We build laser repair equipment to order, one customer at a time. Customers who rebuild worn rolls, shafts and smaller parts want a gantry laser cladding cell with two robot arms over a slotted table, a turning station and a tilt-and-turn station.

1. Ten cells a year. Works cost aim: €250,000, without laser, chiller, powder feeder, control cabinet and enclosure, which are ordered separately.
2. Turn rolls up to 1.5 m long, 400 mm across the body and 1.5 t, held on 150 mm journals: 7.5 kN at each end. Journal surface speed at least 40 m/min.
3. Meanwhile the second arm clads parts up to 100 kg and 200 mm across, tilted to any angle, or 20 mm rods up to 550 mm long, held at both ends while they grow with heat.
4. Each wrist carries 10 kg besides its head. Heads mount to ISO 9409-1-50-4-M6 and take a 6 kW laser through a QBH fibre plug.
5. The nozzle returns to a taught point within 0.2 mm.
6. The table takes 15 kN spread along its middle and customers' clamps for 12 mm DIN 650 slots.
7. Rolls are loaded from above by crane. At most 4.1 m wide over the floor fixings, 2.9 m high with arms parked, and 8 t.
8. Two-shift duty in metal powder, spatter and heat. Falling powder must stay off the guides. The protective glass must change without disturbing the lenses.
9. 400 V three-phase. We must be able to replace any motor or gearbox ourselves, so no complete bought-in robots.
10. We have saws, lathes, welding, painting and a mill with 1.6 m by 0.9 m of travel; longer work is shifted for a second setting. Suppliers offer laser cutting, folding, stamping, foundry work, forging, moulding, extrusion, printing in plastic and metal, gear cutting, grinding, heat treatment, plating and circuit boards.

**Design reasoning**

**Where the loads come from**

A 1.5 t roll puts 7.5 kN on the chuck and 7.5 kN on the tail centre. The arms carry little, but far out. The layout therefore separates them: heavy work stands on the table, and the arms ride on a portal with its own floor beds.

A fixed portal over a moving table would have to shift several tonnes. My portal moves about 1 t with both arms. It also runs back for the crane. At its rear limit the beam's covers stand about 200 mm behind the roll's chuck end, once the carriages are apart and the arms turned away. Two portals would free the arms from each other, but would double the beam, its rails and the portal drives against the cost aim. With one portal, both heads share its feed; for unrelated jobs it parks and the arms do the moving.

Hanging the arms under the beam is the usual alternative. With J2 at the present 2,185 mm, 310 mm of arm base, 78 mm of carriage and guide and a 360 mm beam reach 2,933 mm, over the 2.9 m limit. Laid flat, the same beam would fit but sag nearly six times as much. I put the arms on the beam's front face, where the hose guides end at 2,600 mm. The price is that J1 lies horizontal and must hold the arm's weight.

**Table and turning station**

A one-piece iron table exceeds our mill and needs a large pattern. I use six plates sawn from cast iron, each under 1.5 m by 0.8 m, faced to 60 mm and slotted. Plates of 100 mm would add 2.25 × 3.0 × 0.04 × 7,200 = 1,940 kg and break the 8 t limit. Peelable shims level the plates on welded 90 × 90 × 6 joists; dowels keep the slots in line.

With 15 kN spread over the two middle plates, each of four joists takes 3.75 kN in all, at 160 mm either side of centre, and sinks about 1 mm (I = 2.38 × 10⁶ mm⁴). That is safe, with about 80 MPa at the joists' access holes, plates included, against 235 for S235, but the job must be touched off after loading. Set down on the seam between those plates alone, the load would put 7.5 × 1,150 / 800 = 10.8 kN on each of two joists and sink them about 3 mm, so heavy jobs need a long footing. The turning axis stands 594 mm off centre, nearer the frame's side.

Headstock and tailstock are welded pedestals, faced after welding and keyed to one slot. The C45 spindle runs in two taper roller bearings. A roll held at mid-jaw, plus the chuck, gives 2.4 kN m at the front bearing: 2.4 × 10⁶ / 33,700 = 71 MPa in the 70 mm journal. The front bearing sees about 27 kN. Starting a 400 mm roll needs 30 kg m² × 10.5 rad/s / 2 s = 157 N m; a 3 kW motor on a 30:1 gearbox gives 250 N m and 100 r/min.

The 63 mm quill is 42CrMo4, ground and chromed, in a ductile iron sleeve. Wound out 126 of its 132 mm, it overhangs 340 mm from the sleeve's slit root: 106 MPa, but 0.6 mm of sag. Moving the tailstock up and winding the quill in cuts this to 0.15 mm, so that is the rule for heavy rolls.

**Tilt-and-turn station**

The swing arm is box section on a hollow cycloidal reducer. A 100 kg part at the faceplate takes at most 981 × 0.452 = 443 N m; the end box and its drive add about 130. The axis is rated 800 N m. The turn axis gives 150 N m, enough for 100 kg standing 100 mm off centre (98 N m). Between turn axis and slide ways there is 130 mm, so a 200 mm part clears.

A rod 600 mm long grows 600 × 12 × 10⁻⁶ × 300 = 2.2 mm when heated by 300 K. The tail point is sprung and gives 3 mm. One clearance is poor: the end box's corner swings at 614 mm, and the stand's top lies 618 mm below the tilt axis. The lid's screw heads leave only about 2 mm of that. A welded stand and post can be out by more in height, so the tilt axis must be raised before release.

**Portal and carriages**

Ball screws would need one screw per carriage. One rack serves both carriages, and another lies in each bed. Driving only one column would be cheaper, but 1 kN of acceleration at 1.56 m puts 5.6 kN of yaw load on blocks 280 mm apart. Both columns are driven, with 7.6 kN together.

Beds are laser-cut sheet, folded and welded round 50 × 80 bearers. The bearers come in 1,440 mm lengths, one per mill setting, and are milled and ground after welding. Size 35 rails carry the saddles; with both arms stretched I estimate less than 5 kN per block. Roll-up bands cover the beds and bellows the beam. Each band ends 2 mm short of the bed's lips, so brush strips screwed to the lips hang onto its edges; they drag and wear, and are changed from above. Windows in the beds would let powder in from the side, so sides and ends are shut, with ears beside the band cassettes and sealant in the 1 mm left there. A plate shuts each end of the beam. It is screwed on, as grommets and leads go in from there. Buffers meet while the bellows still have room: gaps of 115 and 140 mm against 99 and 119 mm shut.

The beam is 360 × 120 × 8 box. Both arms' weight at mid-span would bend it only 0.08 mm. Twist matters more: one arm stretched forward applies about 0.8 kN m, and beam and columns together lean 0.3 mrad, or 0.6 mm at a nozzle 2 m out. This follows the pose, so calibration can correct it, and precise work belongs close in.

**The arms**

Complete robots are ruled out, so I build the arms round bought reducers and servos. Estimated link masses and the 10 kg payload, stretched to 1.52 m, load J2 with (10 × 0.29 + 12 × 0.65 + 6 × 0.95 + 5 × 1.3 + 10 × 1.52) × 9.81 = 374 N m.

- J2: a 1 kW motor gives 3.18 × 141 × 0.8 = 359 N m and falls short. The 1.5 kW motor is rated 535.
- J1: about 405 N m needed, 490 rated.
- J3: about 160 needed, 245 rated.
- J4: about 30 needed, 39 rated.
- J5: about 30 needed, 33 rated, limited by its reducer.
- J6: 10 × 9.81 × 0.248 = 24 needed, 30 rated.

The nineteen motors come in four sizes. Portal, J2 and tilt share the 1.5 kW type; carriages, J1, J3 and turn share the 1 kW type. This oversizes the slides but cuts spares.

Shoulder, lower arm, elbow and forearm are sand-cast A356. Twenty of each a year pay for a pattern, not for a die, and a core gives the lower arm a closed hollow section with 8 mm walls. Covers are printed in nylon, with no mould to pay for. The wrist is milled 6061.

Two 15 mm harnesses pass J1's 48 mm bore to a junction block on the turret. From it, two cables run outside in clamps, with slack for J2 and J3. Wrist leads go through J4's hollow axis, inside a fixed liner. Flat cables serve the long axes in energy chains. The fibre hangs from overhead.

**The head**

The nozzle is copper, silver-soldered into a water-cooled brass jacket and changed with it. A 30 mm beam at the 300 mm lens is 6 mm wide where the 7.5 mm bore begins, so four set screws centre the nozzle. The protective glass sits in a drawer held by one screw; the lenses stay in place above it.

**Assembly and service**

Table first, with its stations built aside and lifted on, then beds, saddles, columns, beam and carriages. The arms come last, each as a turret and then the arm beyond it. Portal motors come out through hatches in the columns; the cycloidal reducers and the guide blocks have grease nipples. Each brake sits inside its motor, so an arm or the swing arm can drop on the fitter when the motor that holds it is unscrewed. So each cell comes with two steel props, clamped in the table's slots and strapped to the arm or swing arm before such a motor comes out. Its gearbox sits behind the arm or swing arm, which must first be freed of any part, slung from the crane and lifted off; the props alone don't hold it then. The swing arm with its part loads a prop most, with (443 + 130) / 0.5 = 1,150 N at 0.5 m from the tilt axis; each prop is rated 5 kN. With extension tubes they reach from 0.6 to 1.6 m above the table: the level swing arm's underside lies at 0.64 m, a level lower arm's at about 1.55 m. They are a loose kit and aren't drawn.

**Check against the brief**

1. Cost: not costed; the works cost must be added up against the €250,000 before release. The six plates, single portal, four motor sizes, sand castings and printed covers serve it.
2. Rolls: load met statically in the shafts, with 71 and 106 MPa against a yield of at least 275; the spindle's fatigue at its front bearing's shoulder, where the load reverses with every turn, is still to be worked out. A 400 mm body clears the table by 1,130 − 562 − 200 = 368 mm; 1,675 mm between chuck face and withdrawn centre; 47 m/min on a 150 mm journal. Spindle bearing life and the live centre's rating are to be confirmed.
3. Small parts: drive torques met, and rod length met with 617 mm. Tilting to any angle with 100 kg stays open until the tilt axis is raised, as only about 2 mm is left over the stand, and is then to be tested, and the turn bearing's moment rating is to be confirmed. The left arm must move aside before tilting. Cladding a roll and a small part at once is to be tested, as it depends on how far each arm reaches from the parked portal.
4. Wrist: 10 kg not shown yet, as J5 has only about 3 N m to spare on estimated masses; its load must be worked out again from weighed parts, with the pull of fibre and hoses, and its reducer enlarged if that passes 33 N m; flange met for heads centred in its bore, and fibre plug met. Running at 6 kW is to be tested.
5. Repeat within 0.2 mm: to be tested.
6. Table: 15 kN met with 1 mm of sag when spread over both middle plates; slots met.
7. Crane access met, if the fibres are hung clear of the roll. Width is 2 × (1,560 + 220 + 55) = 3,670 mm and parked height 2,600 mm: met. Mass is estimated at 7,000 kg, to be weighed. Raised arms can pass 2.9 m, so the controller must limit them.
8. Bands with brush strips and bellows cover the guides, and the beds and the beam's ends are shut, but there are 4 mm gaps above and below the bellows and 142 − 135 = 7 mm gaps above and below each carriage, so fine powder can reach the beam's guides: not met yet. Before release brush strips, which will drag and wear, must close these gaps, at the bellows over the pleats' whole depth of 32 mm. Their shape and fixing have to be worked out, as the carriages' stop blocks run through the rear 14 mm of that depth at the lower gap; keeping powder off the guides and two-shift life are then to be tested, as is how the nylon covers and fabric bands bear spatter and heat. Glass change: met.
9. Supply at 400 V and separately replaceable drives: met, the drives only with those props, though a portal gearbox comes out only with the beam slung and its column and saddle lifted off, and an arm's or the tilt gearbox only with what it carries lifted off. The motors are short types wound to order, and their maker must confirm the lengths. The controller must also keep the arms apart, and each lower arm off its elbow plug near J3's limits.
10. Shop: the plates and rail seats fit the mill's travel.

The model still lacks the brush strips at the bellows and carriages, and the higher tilt axis.

design.py (build123d, millimetres) builds the pieces and their assembly, and ends with product, the parts list, where each made piece names the folder of its shop programs. Its other words: bodies: what moves as one, the first standing still; joins: how the copies of a body hold; joints: a tree, each at 0 in the pose drawn; stops: copies that meet at the end of a range; couples: gears, screws, belts and cables; springs: their two ends; cables: drawn only; order: each copy with the way it comes from, and how far; show: about six seconds of the product at work; stands: false if it is held, hung or bolted down; mounted: what a wall, door or bench holds; slings: cloth or cord fast to two bodies; carries: the load of its use; yearly: how many are made in a year; spec: the ratings, loads, sizes and flows of such a product; turn: leaves its place by turning; drives: what moves each axis; tools: tool points with their payload; tolerances: datums, sizes and fits that matter, by piece. Part 1 of 6:

FILE: design.py
"""Gantry laser cladding cell: a portal on two floor beds, two wall-mounted six-axis arms with cladding heads
and a T-slot table with headstock, tailstock and a tilt-and-turn positioner."""

import functools
import math
from bisect import bisect
from collections import namedtuple
from contextlib import contextmanager
from itertools import accumulate

from build123d import *


def ring(d, count, start=0.0):
    """Places on a bolt circle."""
    turns = [math.radians(start + 360 * k / count) for k in range(count)]
    return [(d / 2 * math.cos(t), d / 2 * math.sin(t)) for t in turns]


def grid(us, vs):
    return [(u, v) for u in us for v in vs]


def pair(half, middle=0):
    return (middle - half, middle + half)


def row(count, pitch, middle=0):
    return [middle + pitch * (k - (count - 1) / 2) for k in range(count)]


def around(centre, spots):
    return [(centre[0] + s[0], centre[1] + s[1], *s[2:]) for s in spots]


def oblong(u0, u1, v0, v1, r=0):
    """An outline is a list of corners, anticlockwise: (u, v), or (u, v, r) for an arc about that point; r < 0 is hollow."""
    return [(u0 + r, v0 + r, r), (u1 - r, v0 + r, r), (u1 - r, v1 - r, r), (u0 + r, v1 - r, r)]


def centred(w, h, r=0):
    return oblong(-w / 2, w / 2, -h / 2, h / 2, r)


def circles(spots, d):
    return [[(*s, d / 2)] for s in spots]


# ---------------------------------------------------------------- materials and standards
STEEL, SHEET, IRON, ALLOY, CAST_ALLOY, NYLON = "mild steel S235", "steel DC01", "cast iron", "aluminium 6061-T6", "aluminium A356", "PA12"
GREEN, WHITE, GREY, DARK, BRIGHT = "#344c39 paint", "#e8e8e8 paint", "#c4c4c4 paint", "#1f2e23 paint", "steel"
PITCH = {3: 0.5, 4: 0.7, 5: 0.8, 6: 1, 8: 1.25, 10: 1.5, 12: 1.75, 16: 2, 20: 2.5}  # ISO 261, coarse
CLEAR = {3: 3.4, 4: 4.5, 5: 5.5, 6: 6.6, 8: 9, 10: 11, 12: 13.5, 16: 17.5}  # ISO 273, medium
SINK = {3: 6.5, 4: 7.6, 5: 10, 6: 11, 8: 15, 10: 18, 12: 20, 16: 26}  # counterbores for ISO 4762
CAP_HEAD = {3: (5.5, 2.5), 4: (7, 3), 5: (8.5, 4), 6: (10, 5), 8: (13, 6), 10: (16, 8), 12: (18, 10), 16: (24, 14)}  # ISO 4762: head, key
BUTTON_HEAD = {4: (7.6, 2.2, 2.5), 5: (9.5, 2.75, 3)}  # ISO 7380: head, height, key
CENTRE, PLAY, PRESS, LIGHT_PRESS, DRAFT, STOCK = (0, 0), 0.1, 0.04, 0.01, 1.5, 2.5
SKIM, SQUEEZE, DOWEL_D, DOWEL_L = 2, 0.2, 10, 24  # stock for facing; of an O-ring's cord; ISO 2338
COARSE = 0.3  # ISO 273 coarse over medium, M4 and M5, for screws far apart in a cover
DOWEL_SLIP, DOWEL_ZONE = 0.03, 0.03  # room of a dowel in the piece that slips over it, and the position tolerance of an arm's dowel holes
DOWEL_SLOT_W, DOWEL_SLOT_L = DOWEL_D + 2 * DOWEL_SLIP, 14  # takes the second dowel of a pair on a weldment

# ---------------------------------------------------------------- table
TABLE_W, TABLE_L, TABLE_T, TABLE_TOP = 2250, 3000, 60, 562
SLOT_PITCH, SLOT_NECK, SLOT_LIP, SLOT_W, SLOT_DEPTH = 132, 12, 13, 20, 22  # DIN 650, size 12
MID_PLATE_W = 5 * SLOT_PITCH
SIDE_PLATE_W, PLATE_L = (TABLE_W - MID_PLATE_W) / 2, TABLE_L / 2
SIDE_PLATE_X = (MID_PLATE_W + SIDE_PLATE_W) / 2
PLATE_SEAM = 1  # between the plates' sawn edges, as their dowels place them
MID_SLOTS, SIDE_SLOTS = row(5, SLOT_PITCH), row(6, SLOT_PITCH, 5.5 * SLOT_PITCH - SIDE_PLATE_X)
PLATE_BOLT_X, PLATE_BOLT_Y, SHIM_D, SHIM_T = pair(160), pair(400), 70, 3
TENON_D, TENON_SHANK, TENON_TONGUE = 20, 8, 6  # DIN 6322
LEG, LEG_WALL, TUBE_R, LEG_X, LEG_Y, PAD, PAD_T, RAIL_Z = 150, 6, 9, 978, 1358, 300, 15, 222
TOP_TUBE, TOP_WALL = 90, 6
FRAME_W, FRAME_L, FRAME_TOP = 2 * LEG_X + LEG, 2 * LEG_Y + LEG, TABLE_TOP - TABLE_T - SHIM_T
LEG_L = FRAME_TOP - TOP_TUBE - 2 * PAD_T
LEG_VENT = (0, LEG_L / 2 - 40)

# ---------------------------------------------------------------- beds
BED_X, BED_W, BED_L, BED_H, BED_WALL, BED_LIP, BED_FLOOR, BED_END_T, BED_END_H = 1560, 440, 3000, 208, 4, 40, 10, 8, 150
BED_RUN = BED_L - 2 * BED_END_T
BED_SOCKET_Z = 78
BED_FEET, FOOT_OUT, FOOT_UP, FOOT_T, FOOT_W = row(5, 736), 55, 35, 8, 40
FOOT_JACK = (11, 16)
BEARER_W, BEARER_H, GUIDE_X, GUIDE_L, RAIL_SHOULDER = 50, 80, 140, 2920, 2  # all inside the beds
SEAT_L, SEAT_GRIND = 1440, 0.3  # the bar under each rail and rack is in two lengths, one for each setting on the mill
SEAT_BOLTS, SEAT_RACK_BOLTS, SEAT_MIDDLES = row(18, 80), [x for mid in row(3, 560) for x in pair(120, mid)], pair(SEAT_L / 2)
GUIDE_BOLTS, RACK_BOLTS = ([mid + x for mid in SEAT_MIDDLES for x in bolts] for bolts in (SEAT_BOLTS, SEAT_RACK_BOLTS))
RAIL_W, RAIL_H, RAIL_GRIP, BLOCK_W, BLOCK_L, BLOCK_H, BLOCK_BOLTS = 34, 29, 17, 70, 112, 48, grid(pair(25), pair(25))  # size 35 profile guide
BEARER_TOP, BLOCK_PORT = BED_FLOOR + BEARER_H, 29
Gearing = namedtuple("Gearing", "module teeth width bore key hole")
PORTAL_GEAR, CARRIAGE_GEAR, BACKLASH = Gearing(3, 20, 30, 25, 8, 15), Gearing(2, 24, 25, 20, 6, 13), 0.04  # the backlash comes off the pinion alone
RACK_X = PORTAL_GEAR.module * PORTAL_GEAR.teeth / 2
BUFFER_D, BUFFER_L, BUFFER_STUD = 30, 60, 8
BED_BUFFER_D, BUMPER_X, BUMPER_L, BUMPER_BOLTS, BUFFER_POST_L = 40, 81, 340, row(3, 130), 30
BUFFER_POST_LEG, BUFFER_POST_H, BUFFER_POST_R, BUFFER_POST_SNIPE = 110, 124, 6, 8  # under the cassette's tab
SWITCH_L, SWITCH_OUT, SWITCH_GAP, SWITCH_EARLY, SWITCH_TAB = 50, 10, 2, 10, (24, 8, 107)  # passed over, from 10 before the buffer
BED_SOCKETS, BED_EARTH, TABLE_EARTH, SOCKET_EARTH = grid((-12, -80), [BED_SOCKET_Z]), (-46, 80), (-190, 40), (-55, 0)
TERMINAL_BOX, TERMINAL_BOX_D, TERMINAL_BOLTS = oblong(-106, 14, 39, 117, 6), 56, grid([-46], pair(28, BED_SOCKET_Z))
Lead = namedtuple("Lead", "d gland lane rise")  # its place at the terminal box, across the bed's floor, and over the saddle
PORTAL_LEAD = Lead(10, (-26, 50), (-52, 16), (-71, -19))
COLUMN_LEADS = [Lead(8, (-62, 72), (-63, 15), (-86, -21)), Lead(15, (-91, 53), (-92, 18), (-86, -8)), Lead(15, (-68, 53), (-76, 18), (-86, 8)), Lead(4, (-10, 50), (-52, 32), (-86, 20))]
SWITCH_GLANDS = [(2, 64), (2, 50)]
Chain = namedtuple("Chain", "w h r spare")
BED_CHAIN, BEAM_CHAIN, FLAT_CABLE_T, BED_CHAIN_X = Chain(56, 20, 48, 20), Chain(36, 16, 28, 20), 3, -73
BED_BOX_L, BED_BOX_H, BED_BOX_BOLTS = 84, 32, grid([0], pair(35))
SOCKET_BOLTS, SOCKET_WINDOW, SOCKET_IN = grid(pair(16), pair(41.5)), centred(37, 67, 3), 30  # EN 175301-801, size 10B
CASSETTE_W, CASSETTE_D, CASSETTE_BOLTS, BAND_W, BAND_T, BAND_Z, BAND_BAR, BAND_BAR_T, BAND_BOLTS = 358, 54, grid(pair(140), [136]), 356, 0.4, 201, 20, 6, pair(80)
BRUSH_L, BRUSH_Y, BRUSH_H, BRUSH_BOLTS = BED_L - 2 * CASSETTE_D - 2, (BED_LIP + 0.2, BED_LIP + 4.5), 8, grid(row(8, 375), [BED_LIP - 12])  # between lip and shoe

# ---------------------------------------------------------------- portal
PORTAL_Y, COLUMN_W, COLUMN_D, COLUMN_WALL, COLUMN_SEAM, COLUMN_TOP, CAP_T = 1142, 220, 140, 10, 710, 2410, 6
SADDLE_W, SADDLE_L, SADDLE_T, SADDLE_BLOCK_Y, GEARBOX_SINK, SADDLE_CABLE = 350, 356, 30, 140, 18, (-79, 0)
SADDLE_Z = BEARER_TOP + BLOCK_H
BUMPER_Z, PORTAL_END = SADDLE_Z - BED_BUFFER_D / 2, BED_RUN / 2 - BUFFER_POST_L - BUFFER_L - BUMPER_L / 2
BED_SWITCH = BED_RUN / 2 - PORTAL_END - SADDLE_L / 2 + SWITCH_EARLY
SHOE_Z, SHOE_D, SHOE_WINDOW, SHOE_BOLTS, SHOE_SINK = SADDLE_Z + SADDLE_T, 160, (194, 118), grid(pair(145), pair(48)), 17
GUSSET_W, GUSSET_H, GUSSET_T = 60, 200, 10
HATCH_AT, HATCH, HATCH_PLATE, HATCH_BOLTS = (0, 548), (106, 230), (116, 270), grid(pair(40), pair(126))  # the portal motor comes out here
CAP_BOLTS = grid(pair(85), pair((COLUMN_D - COLUMN_WALL) / 2))
BEAM_H, BEAM_D, BEAM_WALL, BEAM_X0, BEAM_X1 = 360, 120, 8, -BED_X - COLUMN_W / 2, 1726
BEAM_Z, BEAM_FACE, BEAM_MID = COLUMN_TOP - BEAM_H / 2, PORTAL_Y - COLUMN_D / 2 - BEAM_D, (BEAM_X0 + BEAM_X1) / 2
BEAM_BOLTS, BEAM_CABLE_Z, BEAM_LEADS, CABLE_HOLE = grid(pair(55), (-152, 45, 152)), row(4, 30, 45), [lead.d for lead in COLUMN_LEADS], 22
STRIP_W, STRIP_T, GUIDE_Z, RACK_STRIP_W = 50, 10, 100, 20
STOP_Z, STOP_W, STOP_L, STOP_OUT, STOP_IN, STOP_BOLTS, STRIKER_GRIP = 138, 38, 40, 27, 10, grid([-12], pair(10)), 37
STRIKER_L, LONG_STRIKER_L = 65, 100  # leave room for the shut bellows and for the buffer's stroke
END_BAR_T, END_BAR_D, END_BAR_H = 16, 70, 336
TRIM_T, TRIM_H, TRIM_D, TRIM_OUT, TRIM_BOLT = 2, 40, 110, 76, 99
TRIM_L = (BEAM_X1 - BEAM_X0) / 2  # two lengths that fit the laser's table
TRIM_BOLTS = row(4, 520)
BELLOWS_H, BELLOWS_OUT, BELLOWS_TAB, BELLOWS_BOLTS = 276, 76, END_BAR_T, pair(100)
END_PLATE_BOLTS = grid([-END_BAR_D / 2], BELLOWS_BOLTS)
PLEATS, PLEAT_DEPTH = (38, 46, 38), 30  # a pleat opens to 50 and shuts to 2.5

# ---------------------------------------------------------------- carriage: x down, y along the beam, z out of its face
CARRIAGE_X = {"left": -1037, "right": 782}
CARRIAGE_H, CARRIAGE_T, CARRIAGE_Y0, CARRIAGE_Y1, CARRIAGE_BLOCK_Y = 270, 20, -320, 315, 118
CARRIAGE_FACE = BEAM_FACE - STRIP_T - BLOCK_H - CARRIAGE_T
STOP_H, STOP_Y = STRIP_T + BLOCK_H - SWITCH_OUT - SWITCH_GAP, (CARRIAGE_Y0 + STOP_IN + STOP_L / 2, CARRIAGE_Y1 - STOP_IN - STOP_L / 2)
STOP_REACH = (BEAM_X1 - BEAM_X0) / 2 - END_BAR_T - STRIKER_L - BUFFER_L  # from the beam's middle to a stop block whose buffer touches
BEAM_SWITCHES = grid(pair(STOP_REACH - SWITCH_EARLY, BEAM_MID), [-STOP_Z])
CARRIAGE_ENDS = BEAM_MID - STOP_REACH - STOP_Y[0] + STOP_L / 2, BEAM_MID + STOP_REACH - STOP_Y[1] - STOP_L / 2
CARRIAGE_TRAVEL = CARRIAGE_ENDS[1] - CARRIAGE_ENDS[0] - (STOP_Y[1] - STOP_Y[0] + STOP_L + LONG_STRIKER_L + BUFFER_L)  # with the other carriage at its own end
DRIVE_AT, DRIVE_SINK, DRIVE_CABLE = (56, -230), 10, (-58, -174)
MESH_SET, MESH_SCREW_L, CARRIAGE_WAY = 0.3, 35, 96  # the gearbox slides so far each way to set its pinion's mesh
CHAIN_BOX_Y, CHAIN_BOX_L, CHAIN_BOX_BOLTS, BEAM_CHAIN_IN, BEAM_CHAIN_Z = 285, 60, grid((-36, -12), [0]), 4, -9
BEAM_BOX_L, BEAM_BOX_H, BEAM_BOX_BOLTS, BEAM_WAY = 80, 52, grid(pair(32), [0]), 44
BEAM_BOXES = [(end + way * (CARRIAGE_TRAVEL / 2 - CHAIN_BOX_Y + (CHAIN_BOX_L - BEAM_BOX_L) / 2), BEAM_CHAIN_Z + 0.5 + BEAM_BOX_H / 2) for end, way in zip(CARRIAGE_ENDS, (1, -1))]
BEAM_RACK_X, BEAM_RACK_Z = BEAM_MID - 60, BEAM_Z - DRIVE_AT[0] + CARRIAGE_GEAR.module * CARRIAGE_GEAR.teeth / 2
RACK_STRIP = (BEAM_RACK_X, BEAM_RACK_Z - BEAM_Z + CARRIAGE_GEAR.hole)
DRIVE_COVER_W, DRIVE_COVER_D, DRIVE_WAIST_D, DRIVE_CAP_L = 146, 88, 76, 62
DRIVE_COVER_BOLTS = around(DRIVE_AT, [(-156, -58), (-156, 58), (62, -14)])

# ---------------------------------------------------------------- bought drives
# Flanges, pilots and shafts are the usual ones of each frame size. The motors are the short robot types that motor makers wind to order,
# with the brake inside the winding's end and a flat encoder; general-purpose braked servos are longer than the covers allow.
Servo = namedtuple("Servo", "flange length plate pcd m pilot shaft reach torque")
SERVO_200, SERVO_1000 = Servo(60, 62, 6, 70, 4, 50, 10, 30, 0.64), Servo(80, 128, 8, 90, 5, 70, 19, 35, 3.18)
SERVO_1500, SERVO_3000 = Servo(100, 142, 10, 115, 8, 95, 19, 40, 4.77), Servo(130, 190, 12, 145, 8, 110, 22, 50, 9.55)
Reducer = namedtuple("Reducer", "od flange pcd m count body top out height out_pcd out_m out_count thread back hollow")
RV100C = Reducer(250, 28, 233, 10, 14, 214, 60, 186, 73, 140, 12, 6, 20, 24, 73)
RV50C = Reducer(222, 24, 206, 10, 8, 188, 62, 160, 76, 120, 10, 6, 16, 24, 48)
RV60N = Reducer(183, 24, 168, 8, 16, 152, 58, 136, 70, 100, 10, 9, 20, 4, 32)
RV25N = Reducer(133, 20, 123, 5, 16, 112, 58, 94, 62, 66, 8, 9, 16, 4, 32)
WAVE25 = Reducer(110, 14, 100, 4, 8, 90, 42, 84, 52, 54, 5, 6, 11, 3, 38)
WAVE20 = Reducer(90, 10, 82, 4, 4, 74, 19, 70, 30, 60, 4, 6, 9, 3, 25)
MOTOR_RING, BORE_RING, J2_RING, J3_RING = (50, 2.5), (38, 2), (146, 2), (106, 2)  # O-rings that shut the cycloidal reducers' grease in: bore, cord
MOTOR_RING_SEAT = 2.5 + MOTOR_RING[1] * (1 - SQUEEZE)  # under the motor's pilot
J1_PORTS, J2_PORTS, J3_PORTS, TILT_PORTS = [(20, -80), (60, 55)], grid(pair(60), [0]), grid([-42], pair(22)), grid([-30], pair(65))  # grease in and out
AngleBox = namedtuple("AngleBox", "width height behind ahead ears bolts m pilot")
HYPOID_20 = AngleBox(88, 80, 40, 50, 122, grid(pair(30), pair(53)), 6, 56)
HYPOID_80 = AngleBox(120, 88, 60, 60, 160, grid(pair(45), pair(70)), 6, 90)
EAR_T, WAVE_TAIL, WAVE_PILOT, MOTOR_KEY, GEAR_SCREW, CROWN_Z, CROWN_HUB = 8, 20, 42, 6, (0, 17), 24, 22
PLANET_D, PLANET_L, PLANET_PILOT, PLANET_BOLTS, PLANET_SHAFT = 115, 130, 80, ring(100, 4, 45), 60
SPINDLE_BOX, SPINDLE_BOX_L, SPINDLE_BOX_BOLTS = 140, 170, ring(165, 4, 45)
BELT_PITCH, BELT_W, BELT_T, PULLEY_W, SMALL_TEETH, J6_TEETH, LARGE_TEETH, TAKE_UP = 3, 8, 1.5, 9, 30, 40, 50, 2  # HTD 3M
SMALL_PULLEY, J6_PULLEY, LARGE_PULLEY = (teeth * BELT_PITCH / math.pi for teeth in (SMALL_TEETH, J6_TEETH, LARGE_TEETH))

# ---------------------------------------------------------------- arm
J2_OUT, J2_OFFSET, LOWER_ARM, ELBOW_OFFSET, FOREARM, HEAD_OUT = 310, 45, 580, 185, 635, 125
POSE = {"left": (7, 23, 21, 17, 41, -12), "right": (-10, 17.5, 31, -10, 35, -7)}
BASE_D, BASE_H, BASE_WALL, BASE_FOOT, BASE_FOOT_T, BASE_FLOOR, BASE_BOLTS = 296, 91, 9, 272, 18, 20, grid(pair(118), pair(118))
BASE_LUG_X, BASE_LUG_W, GUIDE_AT, GUIDE_SCREWS = -182, 176, 72, pair(26)
BASE_VENTS, BASE_DOWELS = ring(236, 4), [(120, -30), (-120, 30)]
J1_STOP_R, J1_STOP_D, J1_STOP_L, J1_DOG = 126, 22, 30, (16, 65)
J1_END = 180 - math.degrees(math.asin((J1_STOP_D + J1_DOG[0]) / 2 / J1_STOP_R))  # the controller stops at 170
GUIDE_BLOCK, GUIDE_H, GUIDE_FOOT, GUIDE_TUBE_D, GUIDE_TUBE_L, GUIDE_SEAT, GUIDE_BORE = (68, 46), 92, 74, 28, 96, 20, 22
TURRET_Z0, TURRET_Z1, RECESS, J1_MOTOR = 93, 126, 3, (-60, 64)
SHOULDER_R, SHOULDER_Y0, SHOULDER_Y1, SHOULDER_FOOT, J2_SEAT = 104, -66, 16, (-60, 112), -2
SHOULDER_BOLTS = grid((-44, 36, 76), (-50, 0))  # turret in two pieces, as the mill can't reach past the shoulder
SHOULDER_DOWELS, SHOULDER_RIB = [(-44, -25), (94, -14)], (-98, 2)
HOOD_AT, HOOD_R, HOOD_Y, HOOD_CROWN, HOOD_SLANT, COVER_WALL = (5, 280), 145, 118, 166, 33, 3
HOOD_BOLTS = [(20, 384), (118, 290), (96, 226)]
J1_CAP, J1_CAP_H, J1_CAP_BOLTS = 94, 136, around(J1_MOTOR, [(-57, -22), (57, 30)])
GUARD_BOLTS = [(-118, -28), (-118, 6)]
BOARD_SIZE, BOARD_T, BOARD_AT, BOARD_HOLES, BOARD_CELL, SPACER_L = (70, 44), 1.6, (40, 218), grid(pair(31), [0]), (0, -12), 8
HARNESS_AT, HARNESS_Z, OUTLET_AT, JUNCTION_Y, TURRET_BLOCK_BOLTS, BOARD_PLUG = (0, 168), 176, (55, 178), (54, 86), grid([31], pair(8, 178)), (0, 12)
LOWER_MID, LOWER_WALL, HUB_FLOOR, HUB_RING_T = -108, 8, 14, 3
LOWER_ROWS = [(-100, -100, 100, -152, -74), (10, -100, 98, -152, -74), (100, -103, 70, -150, -74), (210, -111, 34, -146, -76),
              (320, -116, 20, -143, -77), (430, -106, 24, -139, -77), (510, -86, 46, -135, -76), (575, -68, 67, -132, -74), (648, -67, 67, -132, -74)]
J2_FACE, J3_FACE = J2_SEAT - RV60N.height, -RV25N.height
Hub = namedtuple("Hub", "at reducer face boss mouth rim")
HUBS = Hub(0, RV60N, J2_FACE, 172, 122, -150), Hub(LOWER_ARM, RV25N, J3_FACE, 122, 84, -130)
HUB_TOP, HUB_FOOT = J3_FACE + RECESS, -159  # as cast, both hubs end level on each side
CLAMP_SEATS, CABLE_D = [(16, -87, -156), (470, -70, -138)], 15
INNER_SEAT, ARM_EARTH, INNER_SEAT_Z, INNER_TURN = (250, -55), (290, -40), -72, -27  # clamp for the elbow's cable, and earth stud
ELBOW_R, ELBOW_Y0, ELBOW_Y1, BARREL_R, BARREL_X0, BARREL_X1, J4_SEAT, LUG_X, J4_MOTOR = 74, -48, 16, 71, 85, 178, 130, 97, (80, 102)
J3_COVER_BOLTS, JUNCTION_BOLTS, J4_CAN_BOLTS = grid([0], pair(54)), grid([-73], pair(32)), [(88, 152), (34, 82)]
ELBOW_COVER_X, ELBOW_COVER_BOLTS, ELBOW_CAP_D = 56, around((0, ELBOW_OFFSET), ring(124, 3, 10)[:2]) + [(-30, 126)], 112
ELBOW_BLOCK_BOLTS, ELBOW_PLUG, J4_LEAD = grid([-72], pair(10)), (106, ELBOW_OFFSET), (45, 102)
PLUG_M, PLUG_SINK, PLUG_IN = 32, 3.5, 16
J4_TAIL_X, LINER_BOLTS, WRIST_LEAD_D, CAMERA_LEAD_D, LEAD_TIE = 68, ring(100, 1, 100) + ring(100, 1, 214), 6, 5, (392, 7)
ELBOW_RIBS, ELBOW_BACK, J3_NIPPLES = [(x, 74, 3.5) for x in row(3, 14, 18)], -86, [(ELBOW_Y1 / 2, z) for _, z in J3_PORTS]
FOREARM_X0, FOREARM_WEB, FOREARM_FLOOR, FOREARM_RIM, FOREARM_H, FOREARM_TIP, FOREARM_BAY = 180, -72, -64, -47, 48, 53, (198, 445)
J5_MOTOR, J6_MOTOR, BELT_COVER_Y, BELT_PLANES = 365, 285, -99, (-74, -84.3)
BELT_COVER_BOLTS, MOTOR_COVER_BOLTS = grid((262, 410, 545), pair(41)), [(232, 24), (425, 0)]
WRIST_DISC_BOLTS, DISC_GRIP = around((FOREARM, 0), ring(84, 4, -90)[:3]), 23
J5_FACE = FOREARM_FLOOR + WAVE20.height
WRIST_X0, WRIST_X1, WRIST_Y1, WRIST_H, WRIST_SINK = -38, 45, 42, 88, -12
FLANGE_X, FLANGE_D, FLANGE_T = WRIST_X1 + WAVE20.height, 78, 10
TOOL_BOLTS, TOOL_BORE, TOOL_SPIGOT, TOOL_DOWEL = ring(50, 4, 45), 31.5, 4, (0, 25)  # ISO 9409-1-50-4-M6
FLANGE_BOLTS = ring(WAVE20.out_pcd, WAVE20.out_count)
CROSS_BEARINGS, WRIST_WAVE_BORE = (-J5_FACE + 2, WAVE_TAIL - FOREARM_FLOOR - 6), 17

# ---------------------------------------------------------------- cladding head: z up its axis, from the wrist's axis
HEAD_W, HEAD_Z0, HEAD_Z1, HEAD_BORE, LENS_D, LENS_T = 56, -150, 125, 30, 38.1, 6
NOZZLE_TIP, STANDOFF, FOCAL, COLLIMATOR_TOP, FIBRE_TOP = -248, 17, 300, 205, 290
FOCUS_Z = NOZZLE_TIP - STANDOFF + FOCAL - LENS_T / 2
COLLIMATION, SPIGOT_Z, LENS_RING, GLASS_SEAL_H, GLASS_T, GALLERY = 100, HEAD_Z1 - 6, (33, 2.5), 3, 5, (-21.5, 20)
RECEIVER_Z, RECEIVER_FLANGE, HEAD_DOWELS, CENTRING, CENTRING_Z = HEAD_Z1 + 9, HEAD_Z1 + 17, [(21, 44), (-21, -44)], 0.5, HEAD_Z0 + 4.5
LENS_GAP = (SPIGOT_Z - LENS_RING[1] * (1 - SQUEEZE) - FOCUS_Z) / 2 - LENS_T
FIBRE_END = FOCUS_Z + 1.5 * LENS_T + LENS_GAP + COLLIMATION
HEAD_BOLTS, BRACKET_BOLTS, BRACKET_H, CAMERA_BOLTS = ring(49, 4, 45), grid(pair(21), pair(56)), 130, grid(pair(18), [-20])
DRAWER_Z, DRAWER_W, DRAWER_T, DRAWER_L, WINDOW_D, DRAWER_BOLT = -112, 44, 12, 48, 34, 13
GLASS_Z, DRAWER_FRONT, SEAL_LEAD, SIDES = DRAWER_T / 2 - GLASS_SEAL_H - GLASS_T, 6, 1.5, ("+X", "+Y", "-X", "-Y")
JACKET_Z, NOZZLE_SHOULDER, NOZZLE_D, NOZZLE_NECK, JET_ANGLE, JET_D, TUBE_D = -190, -205, 43, 20, 17, 1.5, 4
TUBE_IN, TUBE_RUN, TUBE_BEND, TUBE_R_BEND, TUBE_END = 10, 34, 45, 12, 10
JET_TURN = 25  # the tubes stand between the jacket's ports and its screws

# ---------------------------------------------------------------- headstock and tailstock: y along the lathe's axis
LATHE_X, LATHE_Z, HEADSTOCK_Y, TAILSTOCK_Y, STOCK_BOLT_X = 4.5 * SLOT_PITCH, 1130, 1075, -1260, pair(1.5 * SLOT_PITCH)
PEDESTAL_Z, PEDESTAL_H, PEDESTAL_FOOT, PEDESTAL_HEAD, PEDESTAL_D, PEDESTAL_T, PEDESTAL_TOP_T = 70, 428, 231, 126, 200, 10, 20
PEDESTAL_LEAN = math.degrees(math.atan((PEDESTAL_FOOT - PEDESTAL_HEAD) / PEDESTAL_H))
HOUSING_L, HOUSING_R, HOUSING_BOLTS = 196, 105, grid(pair(88), pair(55))
HOUSING_DOWELS, SPINDLE_GREASE, PAD_TENON, RUNNER_TENONS = grid(pair(88), [0]), (0, -10), (0, -20), pair(200)
HOUSING_DROP = LATHE_Z - TABLE_TOP - PEDESTAL_Z - PEDESTAL_H
SKID_W, SKID_H, SKID_Y, SKID_PAD, SKID_PAD_Y, SKID_PAD_HOLE = 80, 60, (-435, 290), (90, 110), (-420, 275), 36
DECK_W, DECK_Y, DECK_T, RUNNER_W, RUNNER_BOLTS, RUNNER_GRIP = 544, (-198, 244), 10, 100, pair(172), 20
TAPER_BORE, TAPER_OD, TAPER_W, FRONT_SEAT, REAR_SEAT = 70, 110, 25, 35, 55  # ISO 355, 32014 X
JOURNAL_R, JOURNAL_Y = (TAPER_BORE + PRESS) / 2, (FRONT_SEAT - TAPER_W - HOUSING_L / 2, HOUSING_L / 2 - REAR_SEAT + TAPER_W)
CHUCK_BACK, CHUCK_D, CHUCK_FACE_D, CHUCK_L, CHUCK_BOLTS, CHUCK_SPIGOT, JAW_TURN = -170, 530, 460, 145, ring(150, 6, 30), 110, 108
SPINDLE_FLANGE, SPINDLE_FLANGE_T, SPINDLE_TAIL, SPINDLE_END, SHAFT_D, SHAFT_L = 190, 28, 40, 150, 150, 1560
SPINDLE_KEY_W, SPINDLE_KEY_L, SPINDLE_KEY_IN = 12, 56, 5  # DIN 6885 A, 12 x 8 x 56
SPINDLE_KEY = [(0, z, SPINDLE_KEY_W / 2) for z in pair((SPINDLE_KEY_L - SPINDLE_KEY_W) / 2, SPINDLE_END - SPINDLE_KEY_IN - SPINDLE_KEY_L / 2)]
QUILL_D, QUILL_Y, QUILL_L, QUILL_TRAVEL, QUILL_KEY_Y, CENTRE_OUT = 63, -105, 355, 132, 112, 95
SLEEVE_D, SLEEVE_NOSE_D, SLEEVE_END, SLEEVE_SLIT, QUILL_CLAMP, QUILL_CLAMP_X = 90, 110, 175, (6, 55), (42, 156), 16
CROSS_CUT_W, CROSS_CUT_OFF, CROSS_CUT_TURN = 3, 10, 45  # frees the clamp's jaws: its width, its floor off the axis, its turn off the slit
EJECT_AT, EJECT_END = -1, -5  # wound back so far, the feed screw meets the centre's tail, and has pushed it out
CENTRE_HOLE = 13.2  # DIN 332 A 6.3 in the shaft's end
QUILL_PLAY = 0.06  # as ground; pressing the sleeve in takes up part of it
QUILL_R, CENTRE_DEPTH = (QUILL_D - QUILL_PLAY) / 2, CENTRE_HOLE / 2 / math.tan(math.radians(30))
QUILL_SEAT = HEADSTOCK_Y + CHUCK_BACK - CHUCK_L - SHAFT_L + CENTRE_DEPTH - (TAILSTOCK_Y + QUILL_Y + QUILL_L + CENTRE_OUT)
MORSE_D, MORSE_L, MORSE_TAPER = 31.267, 100, 19.254  # ISO 296, Morse taper 4
TAIL_CAP_D, TAIL_CAP_T, TAIL_CAP_BOLTS, TAIL_JOURNAL, TAIL_COLLAR_L, TAIL_STUB, TAIL_CAP_SINK = 200, 44, ring(130, 4, 45), 28, 80, 165, 28

# ---------------------------------------------------------------- positioner
STAND_X, STAND_Y, STAND_H, STAND_SKIRT, STAND_SLOPE, STAND_T = (-988, -388), (-208, 380), 140, 42, 80, 6
STAND_BAR, STAND_BAR_X, STAND_BAR_HOLE = (70, 700, 15), (-7 * SLOT_PITCH - 21, -3 * SLOT_PITCH - 21), (21, 328)
POST_X, POST_W, POST_TOP, POST_T = (-560, -460), 275, 1670, 10
TILT_X, TILT_Y, TILT_Z, TILT_POSE = -610, sum(STAND_Y) / 2, 1320, 42.5
TILT_BOLTS, TILT_BACK, TILT_MOTOR, TILT_LEAD, TURN_LEAD = ring(200, 6)[1:], TILT_X - POST_X[1] + POST_T, (65, 0), (24, 165), (0, -112)
STAND_SOCKET, PEDESTAL_SOCKET, PEDESTAL_LEAD = (sum(POST_X) / 2, 77), (0, 150), (0, 370)
STAND_EARTH, PEDESTAL_EARTH = around(SOCKET_EARTH, [STAND_SOCKET, PEDESTAL_SOCKET])
SWING_X, SWING_W, SWING_T, SWING_WALL, SWING_CAP = (-544, 590), 230, 70, 8, 6
BOX_X0, BOX_W, BOX_TOP, BOX_WALL, BOX_FACE_T, BOX_LID, TURN_Z = 482, 338, 355, 10, 12, 3, 212
BOX_BOLTS, LID_BOLTS = grid((520, 565), pair(92)), grid(pair(BOX_W / 2 - 5), (110, 315))
FACEPLATE_D, FACEPLATE_T, FACEPLATE_X, FACEPLATE_BOLTS = 200, 22, 474, ring(56, 4, 45)
COLLET_D, COLLET_L, COLLET_BOLTS, ROD_D, ROD_END = 110, 40, ring(88, 3, 0), 26, -180
WAY_Y, WAY_SIZE, SLIDE_X, SLIDE_W, SLIDE_T, WAY_HOLES = 85, (940, 25, 12), (-460, -270), 200, 12, row(25, 35, -15)
BRACKET_X, BRACKET_T, BRACKET_FEET, TOGGLE_BOLTS, TOGGLE_STROKE = (-455, -330, -290, -225), 50, grid((-430, -355), [0]), grid((-415, -360), pair(17)), 20
ROD_CENTRE, POINT_NOSE, POINT_BACK, POINT_GIVE = 5, ROD_END - 13, ROD_END - 38, 3
SPRING_WIRE, SPRING_D, SPRING_TURNS, SPRING_FREE, SPRING_FITTED = 2.5, 12, 9, 42, 37


# ================================================================ features
# A way is "+X", "-Y" and so on: the side that a face looks to. A spot (u, v) holds the two other coordinates, in the order x, y, z.
PIECES, MAKERS, FEATURES, NOTED = {}, {}, {}, []


def point(way, level, u=0, v=0):
    return Vector({"X": (level, u, v), "Y": (u, level, v), "Z": (u, v, level)}[way[-1]])


def sign(way):
    return -1 if way[0] == "-" else 1


def at(way, level, spot=CENTRE, turn=0):
    """A place on a face, its z pointing that way."""
    return Location(Plane(point(way, level, *spot), x_dir=point(way, 0, 1), z_dir=point(way, sign(way)))) * Rot(0, 0, turn)


def piece(name, **facts):
    """Enters a piece in the parts list, with the features and threads that its function makes."""
    def enter(build):
        @functools.cache
        @functools.wraps(build)
        def make():
            NOTED.clear()
            shape = build()
            FEATURES[name] = list(NOTED)
            threads = [{"male": f.get("male", False), "d": f["m"], "pitch": f.get("pitch") or PITCH[f["m"]], "from": point(f["way"], f["level"], *s),
                        "to": point(f["way"], f["level"] - sign(f["way"]) * f["depth"], *s)} for f in NOTED if f["kind"] == "thread" for s in f["spots"]]
            if threads:
                PIECES[name]["threads"] = threads
            return shape
        PIECES[name], MAKERS[name], make.title = facts, make, name
        return make
    return enter


def made(name, material, finish, **facts):
    return piece(name, folder=name.lower().replace(" ", "_"), material=material, finish=finish, **facts)


def bought(name, sold_as, finish, grams, material="steel", **facts):
    return piece(name, bought=sold_as, finish=finish, grams=grams, material=material, **facts)


def corners(outline, grow=0.0):
    """For each corner: where the outline reaches it, where it leaves, its centre and its radius."""
    arcs = [(Vector(c[0], c[1]), (c[2] if len(c) > 2 else 0) + grow) for c in outline]
    outward = []
    for (a, ra), (b, rb) in zip(arcs, arcs[1:] + arcs[:1]):
        run, lean = (b - a).normalized(), (ra - rb) / (b - a).length
        outward.append(run * lean + Vector(run.Y, -run.X) * math.sqrt(1 - lean * lean))
    return [(c + outward[k - 1] * r, c + outward[k] * r, c, r) for k, (c, r) in enumerate(arcs)]


def sketch(axis, level, outline, grow=0.0):
    """The face inside an outline, square to an axis."""
    if len(outline) == 1:
        return Face(Wire.make_circle(outline[0][2] + grow, Plane(at(axis, level, outline[0][:2]))))
    found, edges = corners(outline, grow), []
    lift = lambda p: point(axis, level, p.X, p.Y)
    for (a, b, c, r), (onward, *_) in zip(found, found[1:] + found[:1]):
        if (b - a).length > 1e-6:
            chord = (b - a).normalized()
            edges.append(Edge.make_three_point_arc(lift(a), lift(c + Vector(chord.Y, -chord.X) * r), lift(b)))
        edges.append(Edge.make_line(lift(b), lift(onward)))
    return Face(Wire(edges))


def slab(axis, outline, a, b, mode=Mode.ADD, grow=0.0):
    extrude(sketch(axis, a, outline, grow), amount=abs(b - a), dir=point(axis, 1 if b > a else -1), mode=mode)


def block(x0, x1, y0, y1, z0, z1, mode=Mode.ADD, r=0):
    slab("Z", oblong(x0, x1, y0, y1, r), z0, z1, mode)


def tapered(axis, outline, steps, mode=Mode.ADD):
    """An outline that grows or shrinks from level to level: steps of (level, growth)."""
    loft([sketch(axis, level, outline, grow) for level, grow in steps], ruled=True, mode=mode)


def drafted(axis, outline, a, parting, b, mode=Mode.ADD):
    """An outline at the parting, with foundry draft toward a and b."""
    tapered(axis, outline, [(z, -abs(z - parting) * math.tan(math.radians(DRAFT))) for z in sorted({a, parting, b})], mode)


def turned(profile, axis="Z", spots=(CENTRE,), mode=Mode.ADD, level=0):
    """A profile of (radius, height), revolved at each spot."""
    solid = Solid.revolve(Face(Wire.make_polygon([(r, 0, z) for r, z in profile])), 360, Axis.Z)
    add([solid.moved(at(axis, level, s)) for s in spots], mode=mode)


def rod(axis, d, a, b, spots=(CENTRE,), mode=Mode.ADD, bore=0):
    turned([(bore / 2, a), (d / 2, a), (d / 2, b), (bore / 2, b)], axis, spots, mode)


def void(axis, d, a, b, spots=(CENTRE,)):
    rod(axis, d, a, b, spots, Mode.SUBTRACT)


def note(kind, way, level, **sizes):
    NOTED.append(dict(kind=kind, way=way, level=level, **sizes))


def bar(axis, w, h, a, b, wall=0, r=0, centre=CENTRE):
    """A sawn length of flat bar, or with a wall, of box section."""
    slab(axis, around(centre, centred(w, h, r)), a, b)
    if wall:
        slab(axis, around(centre, centred(w - 2 * wall, h - 2 * wall, max(r - wall, 0))), a, b, Mode.SUBTRACT)
    note("bar", axis, a, to=b, w=w, h=h, wall=wall, r=r, centre=centre)


def sheet(outline, thickness, windows=(), z=0):
    """A plate as the laser cuts it."""
    slab("Z", outline, z, z + thickness)
    for window in windows:
        slab("Z", window, z, z + thickness, Mode.SUBTRACT)
    note("plate", "Z", z, outline=outline, depth=thickness, windows=windows)


def shaped(axis, outline, a, b):
    """An outline that is cut all round."""
    slab(axis, outline, a, b)
    note("outline", "+" + axis, b, outline=outline, depth=b - a)


def necked(way, level, outline, depth, on):
    """Cuts an end of a piece, whose outline is on, down to a smaller outline."""
    slab(way[-1], on, level - sign(way) * depth, level, Mode.SUBTRACT)
    slab(way[-1], outline, level - sign(way) * depth, level)
    note("outline", way, level, outline=outline, depth=depth, on=on)


def drilled(way, level, spots, d, depth, blind=False):
    tip = d / 2 / math.tan(math.radians(59)) if blind else 0
    turned([(0, 0), (d / 2, 0), (d / 2, -depth), (0, -depth - tip)], way, spots, Mode.SUBTRACT, level)
    note("drill", way, level, spots=spots, d=d, depth=depth, blind=blind)


def spotfaced(way, level, spots, d, depth):
    turned([(0, 0), (d / 2, 0), (d / 2, -depth), (0, -depth)], way, spots, Mode.SUBTRACT, level)
    note("spotface", way, level, spots=spots, d=d, depth=depth)


def reamed(way, level, spots, d, depth, blind=False):
    drilled(way, level, spots, round(d, 1) - 0.25, depth + 0.5 * blind, blind)
    turned([(0, 0), (d / 2, 0), (d / 2, -depth), (0, -depth)], way, spots, Mode.SUBTRACT, level)
    note("ream", way, level, spots=spots, d=d, depth=depth)


def dowelled(way, level, spots, room=0):
    """Blind holes for one half of a dowel."""
    reamed(way, level, spots, DOWEL_D + room, DOWEL_L / 2 + 1, blind=True)


def hole_and_slot(way, level, spots, depth):
    """Slips over two dowels whose distance scatters: a blind hole, and a slot that points to it."""
    first, second = (Vector(*spot) for spot in spots)
    ends = [second + (second - first).normalized() * end for end in pair((DOWEL_SLOT_L - DOWEL_SLOT_W) / 2)]
    reamed(way, level, spots[:1], DOWEL_D + DOWEL_SLIP, depth, blind=True)
    pocket(way, level, [(end.X, end.Y, DOWEL_SLOT_W / 2) for end in ends], depth)


def tapped(way, level, spots, m, depth, blind=True, pitch=None):
    pitch = pitch or PITCH[m]
    drilled(way, level, spots, round((m - pitch) * 20) / 20, depth + 2.5 * pitch * blind, blind)
    turned([(0, 0), (m / 2, 0), (m / 2, -depth), (0, -depth)], way, spots, Mode.SUBTRACT, level)
    note("thread", way, level, spots=spots, m=m, pitch=pitch, depth=depth, blind=blind)


def grease_ways(way, level, spots, depth):
    """Threads for grease nipples, drilled on through the wall."""
    tapped(way, level, spots, 6, 8)
    drilled(way, level, spots, 5, depth)


def ring_groove(way, level, seal, spot=CENTRE):
    """ISO 3601-2 face groove for an O-ring (bore, cord)."""
    bore, cord = seal
    rod(way[-1], bore + 2.4 * cord, level - sign(way) * cord * (1 - SQUEEZE), level, [spot], Mode.SUBTRACT, bore - 0.4 * cord)


def counterbored(way, level, spots, m, depth, sink, room=0):
    spotfaced(way, level, spots, SINK[m] + room, sink)
    drilled(way, level - sign(way) * sink, spots, CLEAR[m] + room, depth - sink)


def pocket(way, level, outline, depth, **how):
    """A milled pocket or flat. through: it has no floor; cored: the diameter that is already open; fit: it is finished by the boring head."""
    slab(way[-1], outline, level, level - sign(way) * depth, Mode.SUBTRACT)
    note("pocket", way, level, outline=outline, depth=depth, **how)


def bored(way, level, d, depth, spot=CENTRE, lead=0.0, **how):
    pocket(way, level, [(*spot, d / 2)], depth, **how)
    if lead:
        turned([(0, 0), (d / 2 + lead, 0), (d / 2, -lead), (0, -lead)], way, [spot], Mode.SUBTRACT, level)
        note("lead-in", way, level, spot=spot, d=d, depth=lead)


def faced(way, level, outline, stock=STOCK + 1, **how):
    """Takes off what stands above a level, inside an outline."""
    pocket(way, level + sign(way) * stock, outline, stock, **how)


def slitted(way, level, width, off, turn, r):
    """A slitting saw's straight cut under a level, into a round of radius r from the side that turn points to; its floor lies off the axis."""
    with Locations(at(way, level, turn=turn) * Pos(off, 0, 0)):
        Box(r, 2 * r, width, align=(Align.MIN, Align.CENTER, Align.MAX), mode=Mode.SUBTRACT)
    note("slit", way, level, depth=width, off=off, turn=turn, r=r)


def key_top(bore, width):
    return bore / 2 + width / 4 + 1.3


def keyway(bore, width, a, b, mode=Mode.SUBTRACT, less=0.0):
    """DIN 6885 keyway along z, on the +x side; added, and a little less, it is the key."""
    block(0, key_top(bore, width) - 3 * less, -width / 2 + less, width / 2 - less, a, b, mode)


def wells(way, level, spots, m, height, floor=4):
    """Hollow posts in a cover, for screws whose heads lie deep in it."""
    turned([(0, 0), (SINK[m] / 2 + 2.5, 0), (SINK[m] / 2 + 2.5, height), (0, height)], way, spots, level=level)
    turned([(0, 0), (CLEAR[m] / 2, 0), (CLEAR[m] / 2, floor), (SINK[m] / 2 + 0.3, floor), (SINK[m] / 2 + 0.3, height + 40), (0, height + 40)], way, spots, Mode.SUBTRACT, level)


def section(x, y0, y1, z0, z1, power, mid, slope):
    """A full oval across X, widest at height mid, whose halves lean in by slope."""
    y, half, edges = (y0 + y1) / 2, (y1 - y0) / 2, []
    for high in (z1 - mid, z0 - mid):
        lean = min(slope * abs(high), 0.6 * half)
        turns = [k * math.pi / 400 for k in range(401)]
        rise = [abs(math.sin(t)) ** (2 / power) if 0 < k < 400 else 0 for k, t in enumerate(turns)]
        fine = [Vector(x, y + (half - lean * r) * math.copysign(abs(math.cos(t)) ** (2 / power), math.cos(t)), mid + high * r) for t, r in zip(turns, rise)]
        run = [0, *accumulate((b - a).length for a, b in zip(fine, fine[1:]))]
        spots = [(bisect(run, s := run[-1] * k / 12) - 1, s) for k in range(1, 12)]
        points = [fine[0], *(fine[i] + (fine[i + 1] - fine[i]) * ((s - run[i]) / (run[i + 1] - run[i])) for i, s in spots), fine[-1]]
        ways = [Vector(0, -lean, way * high).normalized() * (run[-1] / 12) for way in (1, -1)]
        edges.append(Edge.make_spline(points, ways, parameters=list(range(13)), scale=False))
    return Wire(edges)


def even(rows, count=40):
    """Rows at even steps, on curves through the given ones that never overshoot them."""
    steps = [math.hypot(b[0] - a[0], max(abs(v - u) for u, v in zip(a[1:], b[1:]))) for a, b in zip(rows, rows[1:])]
    rates = [[(v - u) / h for u, v in zip(a, b)] for a, b, h in zip(rows, rows[1:], steps)]
    slopes = [rates[0], *([2 * p * q / (p + q) if p * q > 0 else 0 for p, q in zip(a, b)] for a, b in zip(rates, rates[1:])), rates[-1]]
    out = []
    for i in range(count):
        s, k = i * sum(steps) / (count - 1), 0
        while k < len(steps) - 1 and s > steps[k]:
            s, k = s - steps[k], k + 1
        t, h = s / steps[k], steps[k]
        out.append([(1 + 2 * t) * (1 - t) ** 2 * a + t * (1 - t) ** 2 * h * p + t * t * (3 - 2 * t) * b + t * t * (t - 1) * h * q
                    for a, b, p, q in zip(rows[k], rows[k + 1], slopes[k], slopes[k + 1])])
    return out


def sculpted(rows, mid, power, wall=0):
    """A smooth link along X through rows (x, y0, y1, z0, z1), with a barrel about z at each end; with a wall, the room inside it."""
    rows = [(x, y0 + wall, y1 - wall, z0 + wall, z1 - wall) for x, y0, y1, z0, z1 in rows]
    for way in (1, -1):
        (x, y0, y1, z0, z1), *rest = rows[::way]
        end = [(x + way * (wall + y1 * (1 - math.sqrt(1 - f * f))), y0 * f, y1 * f, *(mid + (z - mid) * (1 - 1.3 * (1 - f) ** 4) for z in (z0, z1)))
               for f in (0.12, 0.2, 0.3, 0.4, 0.5, 0.6, 0.7, 0.8, 0.87, 0.93, 0.97, 0.99, 1)]
        rows = (end + rest)[::way]
    rows = even(rows)
    near = [(rows[max(k - 1, 0)], rows[min(k + 1, len(rows) - 1)]) for k in range(len(rows))]
    steep = [min(math.hypot(1, max(abs(b[1] - a[1]), abs(b[2] - a[2])) / (b[0] - a[0])), 4) for a, b in near]
    return Solid.make_loft([section(*r, power, mid, math.tan(math.radians(DRAFT)) * s) for r, s in zip(rows, steep)])


def lathed(profile, grooves=()):
    """A piece turned about z, with square grooves (radius, from, to) in its outside."""
    turned(profile)
    for r, a, b in grooves:
        rod("Z", 4 * max(p[0] for p in profile), a, b, mode=Mode.SUBTRACT, bore=2 * r)
    note("profile", "+Z", 0, profile=profile, grooves=grooves)


def rail_seat(width, height):
    """A bar whose seat at z = 0 and reference shoulder for a guide rail are machined after welding."""
    bar("X", width, height + RAIL_SHOULDER, *pair(SEAT_L / 2), centre=(0, (RAIL_SHOULDER - height) / 2))
    block(*pair(SEAT_L / 2), -RAIL_W / 2, width / 2, 0, RAIL_SHOULDER, Mode.SUBTRACT)
    note("ledge", "+Z", RAIL_SHOULDER, length=SEAT_L, wall=-RAIL_W / 2, depth=RAIL_SHOULDER - SEAT_GRIND)


# ================================================================ table
def drains(slots):
    return grid((slots[0], slots[-1]), pair(PLATE_L / 2 - 200))  # let powder out of the slots

def slotted_plate(room, slots):
    width, length = room - PLATE_SEAM, PLATE_L - PLATE_SEAM
    with BuildPart() as plate:
        bar("Y", width, TABLE_T + 2 * SKIM, *pair(length / 2), centre=(0, -TABLE_T / 2))
        spotfaced("-Z", -TABLE_T - SKIM, drains(slots[1:-1]), SINK[12], SKIM + 8)  # for the screws that hold it while it is faced
        for way, level in (("-Z", -TABLE_T), ("+Z", 0)):
            faced(way, level, centred(width, length), SKIM, whole=True)
        for x in slots:
            block(*pair(SLOT_NECK / 2, x), *pair(length / 2), -SLOT_DEPTH, 0, Mode.SUBTRACT)
            block(*pair(SLOT_W / 2, x), *pair(length / 2), -SLOT_DEPTH, -SLOT_LIP, Mode.SUBTRACT)
        for group in (slots[1:-1], [slots[0], slots[-1]]):
            note("t-slot", "+Z", SKIM, across=group, length=length, depth=SLOT_DEPTH)
            drilled("+Z", SKIM, drains(group), 8, TABLE_T + 2 * SKIM)
        tapped("-Z", -TABLE_T, grid(PLATE_BOLT_X, PLATE_BOLT_Y), 12, 24)
        hole_and_slot("-Z", -TABLE_T, grid([0], PLATE_BOLT_Y), DOWEL_L - TOP_WALL - SHIM_T + 1)  # keep the slots in line across the seam
    return plate.part


@made("Middle plate", IRON, BRIGHT)
def make_middle_plate():
    return slotted_plate(MID_PLATE_W, MID_SLOTS)


@made("Side plate", IRON, BRIGHT)
def make_side_plate():
    return slotted_plate(SIDE_PLATE_W, SIDE_SLOTS)


def frame_tube(axis, length):
    with BuildPart() as tube:
        bar(axis, LEG, LEG, *pair(length / 2), LEG_WALL, TUBE_R)
        if axis == "Z":
            tapped("+Y", LEG / 2, [LEG_VENT], 6, LEG_WALL, blind=False)  # weld vent; one leg's takes the earth stud
        else:
            drilled("-Z", -LEG / 2, [CENTRE], 6, LEG_WALL)  # weld vent
    return tube.part


@made("Leg", STEEL, WHITE)
def make_leg():
    return frame_tube("Z", LEG_L)


@made("Long rail", STEEL, WHITE)
def make_long_rail():
    return frame_tube("Y", LEG_Y - LEG)


@made("Cross rail", STEEL, WHITE)
def make_cross_rail():
    return frame_tube("X", 2 * LEG_X - LEG)


@made("Leg pad", STEEL, WHITE)
def make_leg_pad():
    with BuildPart() as pad:
        bar("Y", PAD, PAD_T, *pair(PAD / 2), centre=(0, PAD_T / 2))
    return pad.part


@made("Top stringer", STEEL, WHITE)
def make_top_stringer():
    with BuildPart() as tube:
        bar("Y", TOP_TUBE, TOP_TUBE, *pair(FRAME_L / 2 - TOP_WALL), TOP_WALL, TUBE_R)
        drilled("-Z", -TOP_TUBE / 2, [(0, LEG_Y / 2)], 6, TOP_WALL)  # weld vent
    return tube.part


@made("Stringer cap", STEEL, WHITE)
def make_stringer_cap():
    with BuildPart() as cap:
        sheet(centred(TOP_TUBE, TOP_TUBE, TUBE_R), TOP_WALL)
    return cap.part


@made("Top joist", STEEL, WHITE)
def make_top_joist():
    with BuildPart() as tube:
        bar("X", TOP_TUBE, TOP_TUBE, *pair(FRAME_W / 2 - TOP_TUBE), TOP_WALL, TUBE_R)
        spots = [(plate + x, 0) for plate in row(3, SIDE_PLATE_X) for x in PLATE_BOLT_X]
        drilled("+Z", TOP_TUBE / 2, spots, CLEAR[12], TOP_WALL)
        drilled("-Z", -TOP_TUBE / 2, spots, 40, TOP_WALL)  # lets screw and key through
        reamed("+Z", TOP_TUBE / 2, grid(row(3, SIDE_PLATE_X), [0]), DOWEL_D, TOP_WALL)
    return tube.part


@bought("Table shim", "peelable laminated steel shim 70 x 13.5 x 3, layers of 0.05", BRIGHT, 87)
def make_table_shim():
    with BuildPart() as shim:  # peeled until the six plates lie in one plane
        rod("Z", SHIM_D, 0, SHIM_T, bore=CLEAR[12])
    return shim.part


@bought("Slot tenon", "DIN 6322 slot tenon with round shank 20 r6, tongue 12 h6, hardened and ground", "blackened steel", 30)
def make_slot_tenon():
    r = (TENON_D + PRESS) / 2
    with BuildPart() as tenon:
        turned([(0, -TENON_TONGUE), (r, -TENON_TONGUE), (r, TENON_SHANK - 1), (r - 0.5, TENON_SHANK), (0, TENON_SHANK)])
        for side in (-1, 1):
            block(*sorted((side * (SLOT_NECK - LIGHT_PRESS) / 2, side * r)), -r, r, -TENON_TONGUE, 0, Mode.SUBTRACT)
    return tenon.part


@bought("T-nut", "DIN 508 T-slot nut M10 x 12", "blackened steel", 20)
def make_t_nut():
    with BuildPart() as nut:
        block(-9, 9, -9, 9, -7, 0)
        block(*pair(SLOT_NECK / 2 - 0.2), -9, 9, 0, 7)
        tapped("+Z", 7, [CENTRE], 10, 14, blind=False)
    return nut.part


# ================================================================ beds
def folded_angle(leg_u, leg_v, t):
    """Section of a sheet with one square bend, its inside radius the thickness: the outer corner at the origin, legs toward +u and -v."""
    return [(0, -leg_v), (t, -leg_v), (2 * t, -2 * t, -t), (leg_u, -t), (leg_u, 0), (2 * t, -2 * t, 2 * t)]


@made("Bed floor", STEEL, GREEN)
def make_bed_floor():
    with BuildPart() as floor:
        sheet(centred(BED_RUN, BED_W - 2 * BED_WALL), BED_FLOOR)
        tapped("+Z", BED_FLOOR, [(y, -BED_CHAIN_X) for _, y in BED_BOX_BOLTS], 5, BED_FLOOR, blind=False)
    return floor.part


@made("Bed side", STEEL, GREEN)
def make_bed_side():
    with BuildPart() as side:
        slab("X", folded_angle(BED_LIP, BED_H, BED_WALL), *pair(BED_RUN / 2))
        tapped("+Z", 0, BRUSH_BOLTS, 5, BED_WALL, blind=False)
    return side.part


def socket_holes(wall, sockets, earth):
    tapped("+Z", wall, [s for socket in sockets for s in around(socket, SOCKET_BOLTS)], 4, wall, blind=False)
    tapped("+Z", wall, [earth], 6, wall, blind=False)


BED_MOUTH = BED_W / 2 - BED_LIP
BED_END_OUTLINE = [(-BED_W / 2, 0), (BED_W / 2, 0), (BED_W / 2, BED_H), (BED_MOUTH, BED_H), (BED_MOUTH, BED_END_H),
                   (-BED_MOUTH, BED_END_H), (-BED_MOUTH, BED_H), (-BED_W / 2, BED_H)]  # with an ear to each side of the cassette


@made("Bed end", STEEL, GREEN)
def make_bed_end():
    with BuildPart() as end:
        sheet(BED_END_OUTLINE, BED_END_T)
        drilled("+Z", BED_END_T, CASSETTE_BOLTS, CLEAR[5], BED_END_T)
    return end.part


@made("Bed back", STEEL, GREEN)
def make_bed_back():
    with BuildPart() as back:  # shut, with a cut-out for each socket
        sheet(BED_END_OUTLINE, BED_END_T, [around(socket, SOCKET_WINDOW) for socket in BED_SOCKETS])
        drilled("+Z", BED_END_T, CASSETTE_BOLTS, CLEAR[5], BED_END_T)
        socket_holes(BED_END_T, BED_SOCKETS, BED_EARTH)
        tapped("+Z", BED_END_T, TERMINAL_BOLTS, 5, BED_END_T, blind=False)
        tapped("+Z", BED_END_T, [TABLE_EARTH], 6, BED_END_T, blind=False)
    return back.part


@bought("Terminal box", "gasketed terminal box 120 x 78 x 56, IP65, open back, seven strain relief glands", "grey plastic", 300, "aluminium")
def make_terminal_box():
    glands = [(lead.d, lead.gland) for lead in (PORTAL_LEAD, *COLUMN_LEADS)] + [(4, spot) for spot in SWITCH_GLANDS]
    with BuildPart() as box:  # shuts in the sockets' backs and the earth stud
        slab("Z", TERMINAL_BOX, 0, TERMINAL_BOX_D)
        slab("Z", TERMINAL_BOX, 0, TERMINAL_BOX_D - 2, Mode.SUBTRACT, -2)
        wells("+Z", 0, TERMINAL_BOLTS, 5, TERMINAL_BOX_D - 1)
        for d, spot in glands:
            rod("Z", d + 6, TERMINAL_BOX_D, TERMINAL_BOX_D + 10, [spot])
            void("Z", d, TERMINAL_BOX_D - 2, TERMINAL_BOX_D + 10, [spot])
    return box.part


def buffer_post_outline():
    """Across the bed from its middle, and up from its underside: a leg in the corner of floor and side, with a nose behind the buffer."""
    leg, wall, r, snipe = BUFFER_POST_LEG, BED_W / 2 - BED_WALL, BUFFER_POST_R, BUFFER_POST_SNIPE
    nose, (low, top) = BUMPER_X - BED_BUFFER_D / 2, pair(BED_BUFFER_D / 2, BUMPER_Z)
    return [(leg, BED_FLOOR), (wall - snipe, BED_FLOOR), (wall, BED_FLOOR + snipe), (wall, BUFFER_POST_H), (leg + top - BUFFER_POST_H, BUFFER_POST_H),
            (leg, top), (nose, top), (nose, low), (leg - r, low - r, -r)]


@made("Buffer post", STEEL, GREEN)
def make_buffer_post():
    with BuildPart() as post:  # leads the buffer's force into the bed's floor and side; it is turned over for the other end
        slab("Z", buffer_post_outline(), *pair(BUFFER_POST_L / 2))
        tapped("+Z", BUFFER_POST_L / 2, [(BUMPER_X, BUMPER_Z)], BUFFER_STUD, BUFFER_POST_L, blind=False)
    return post.part
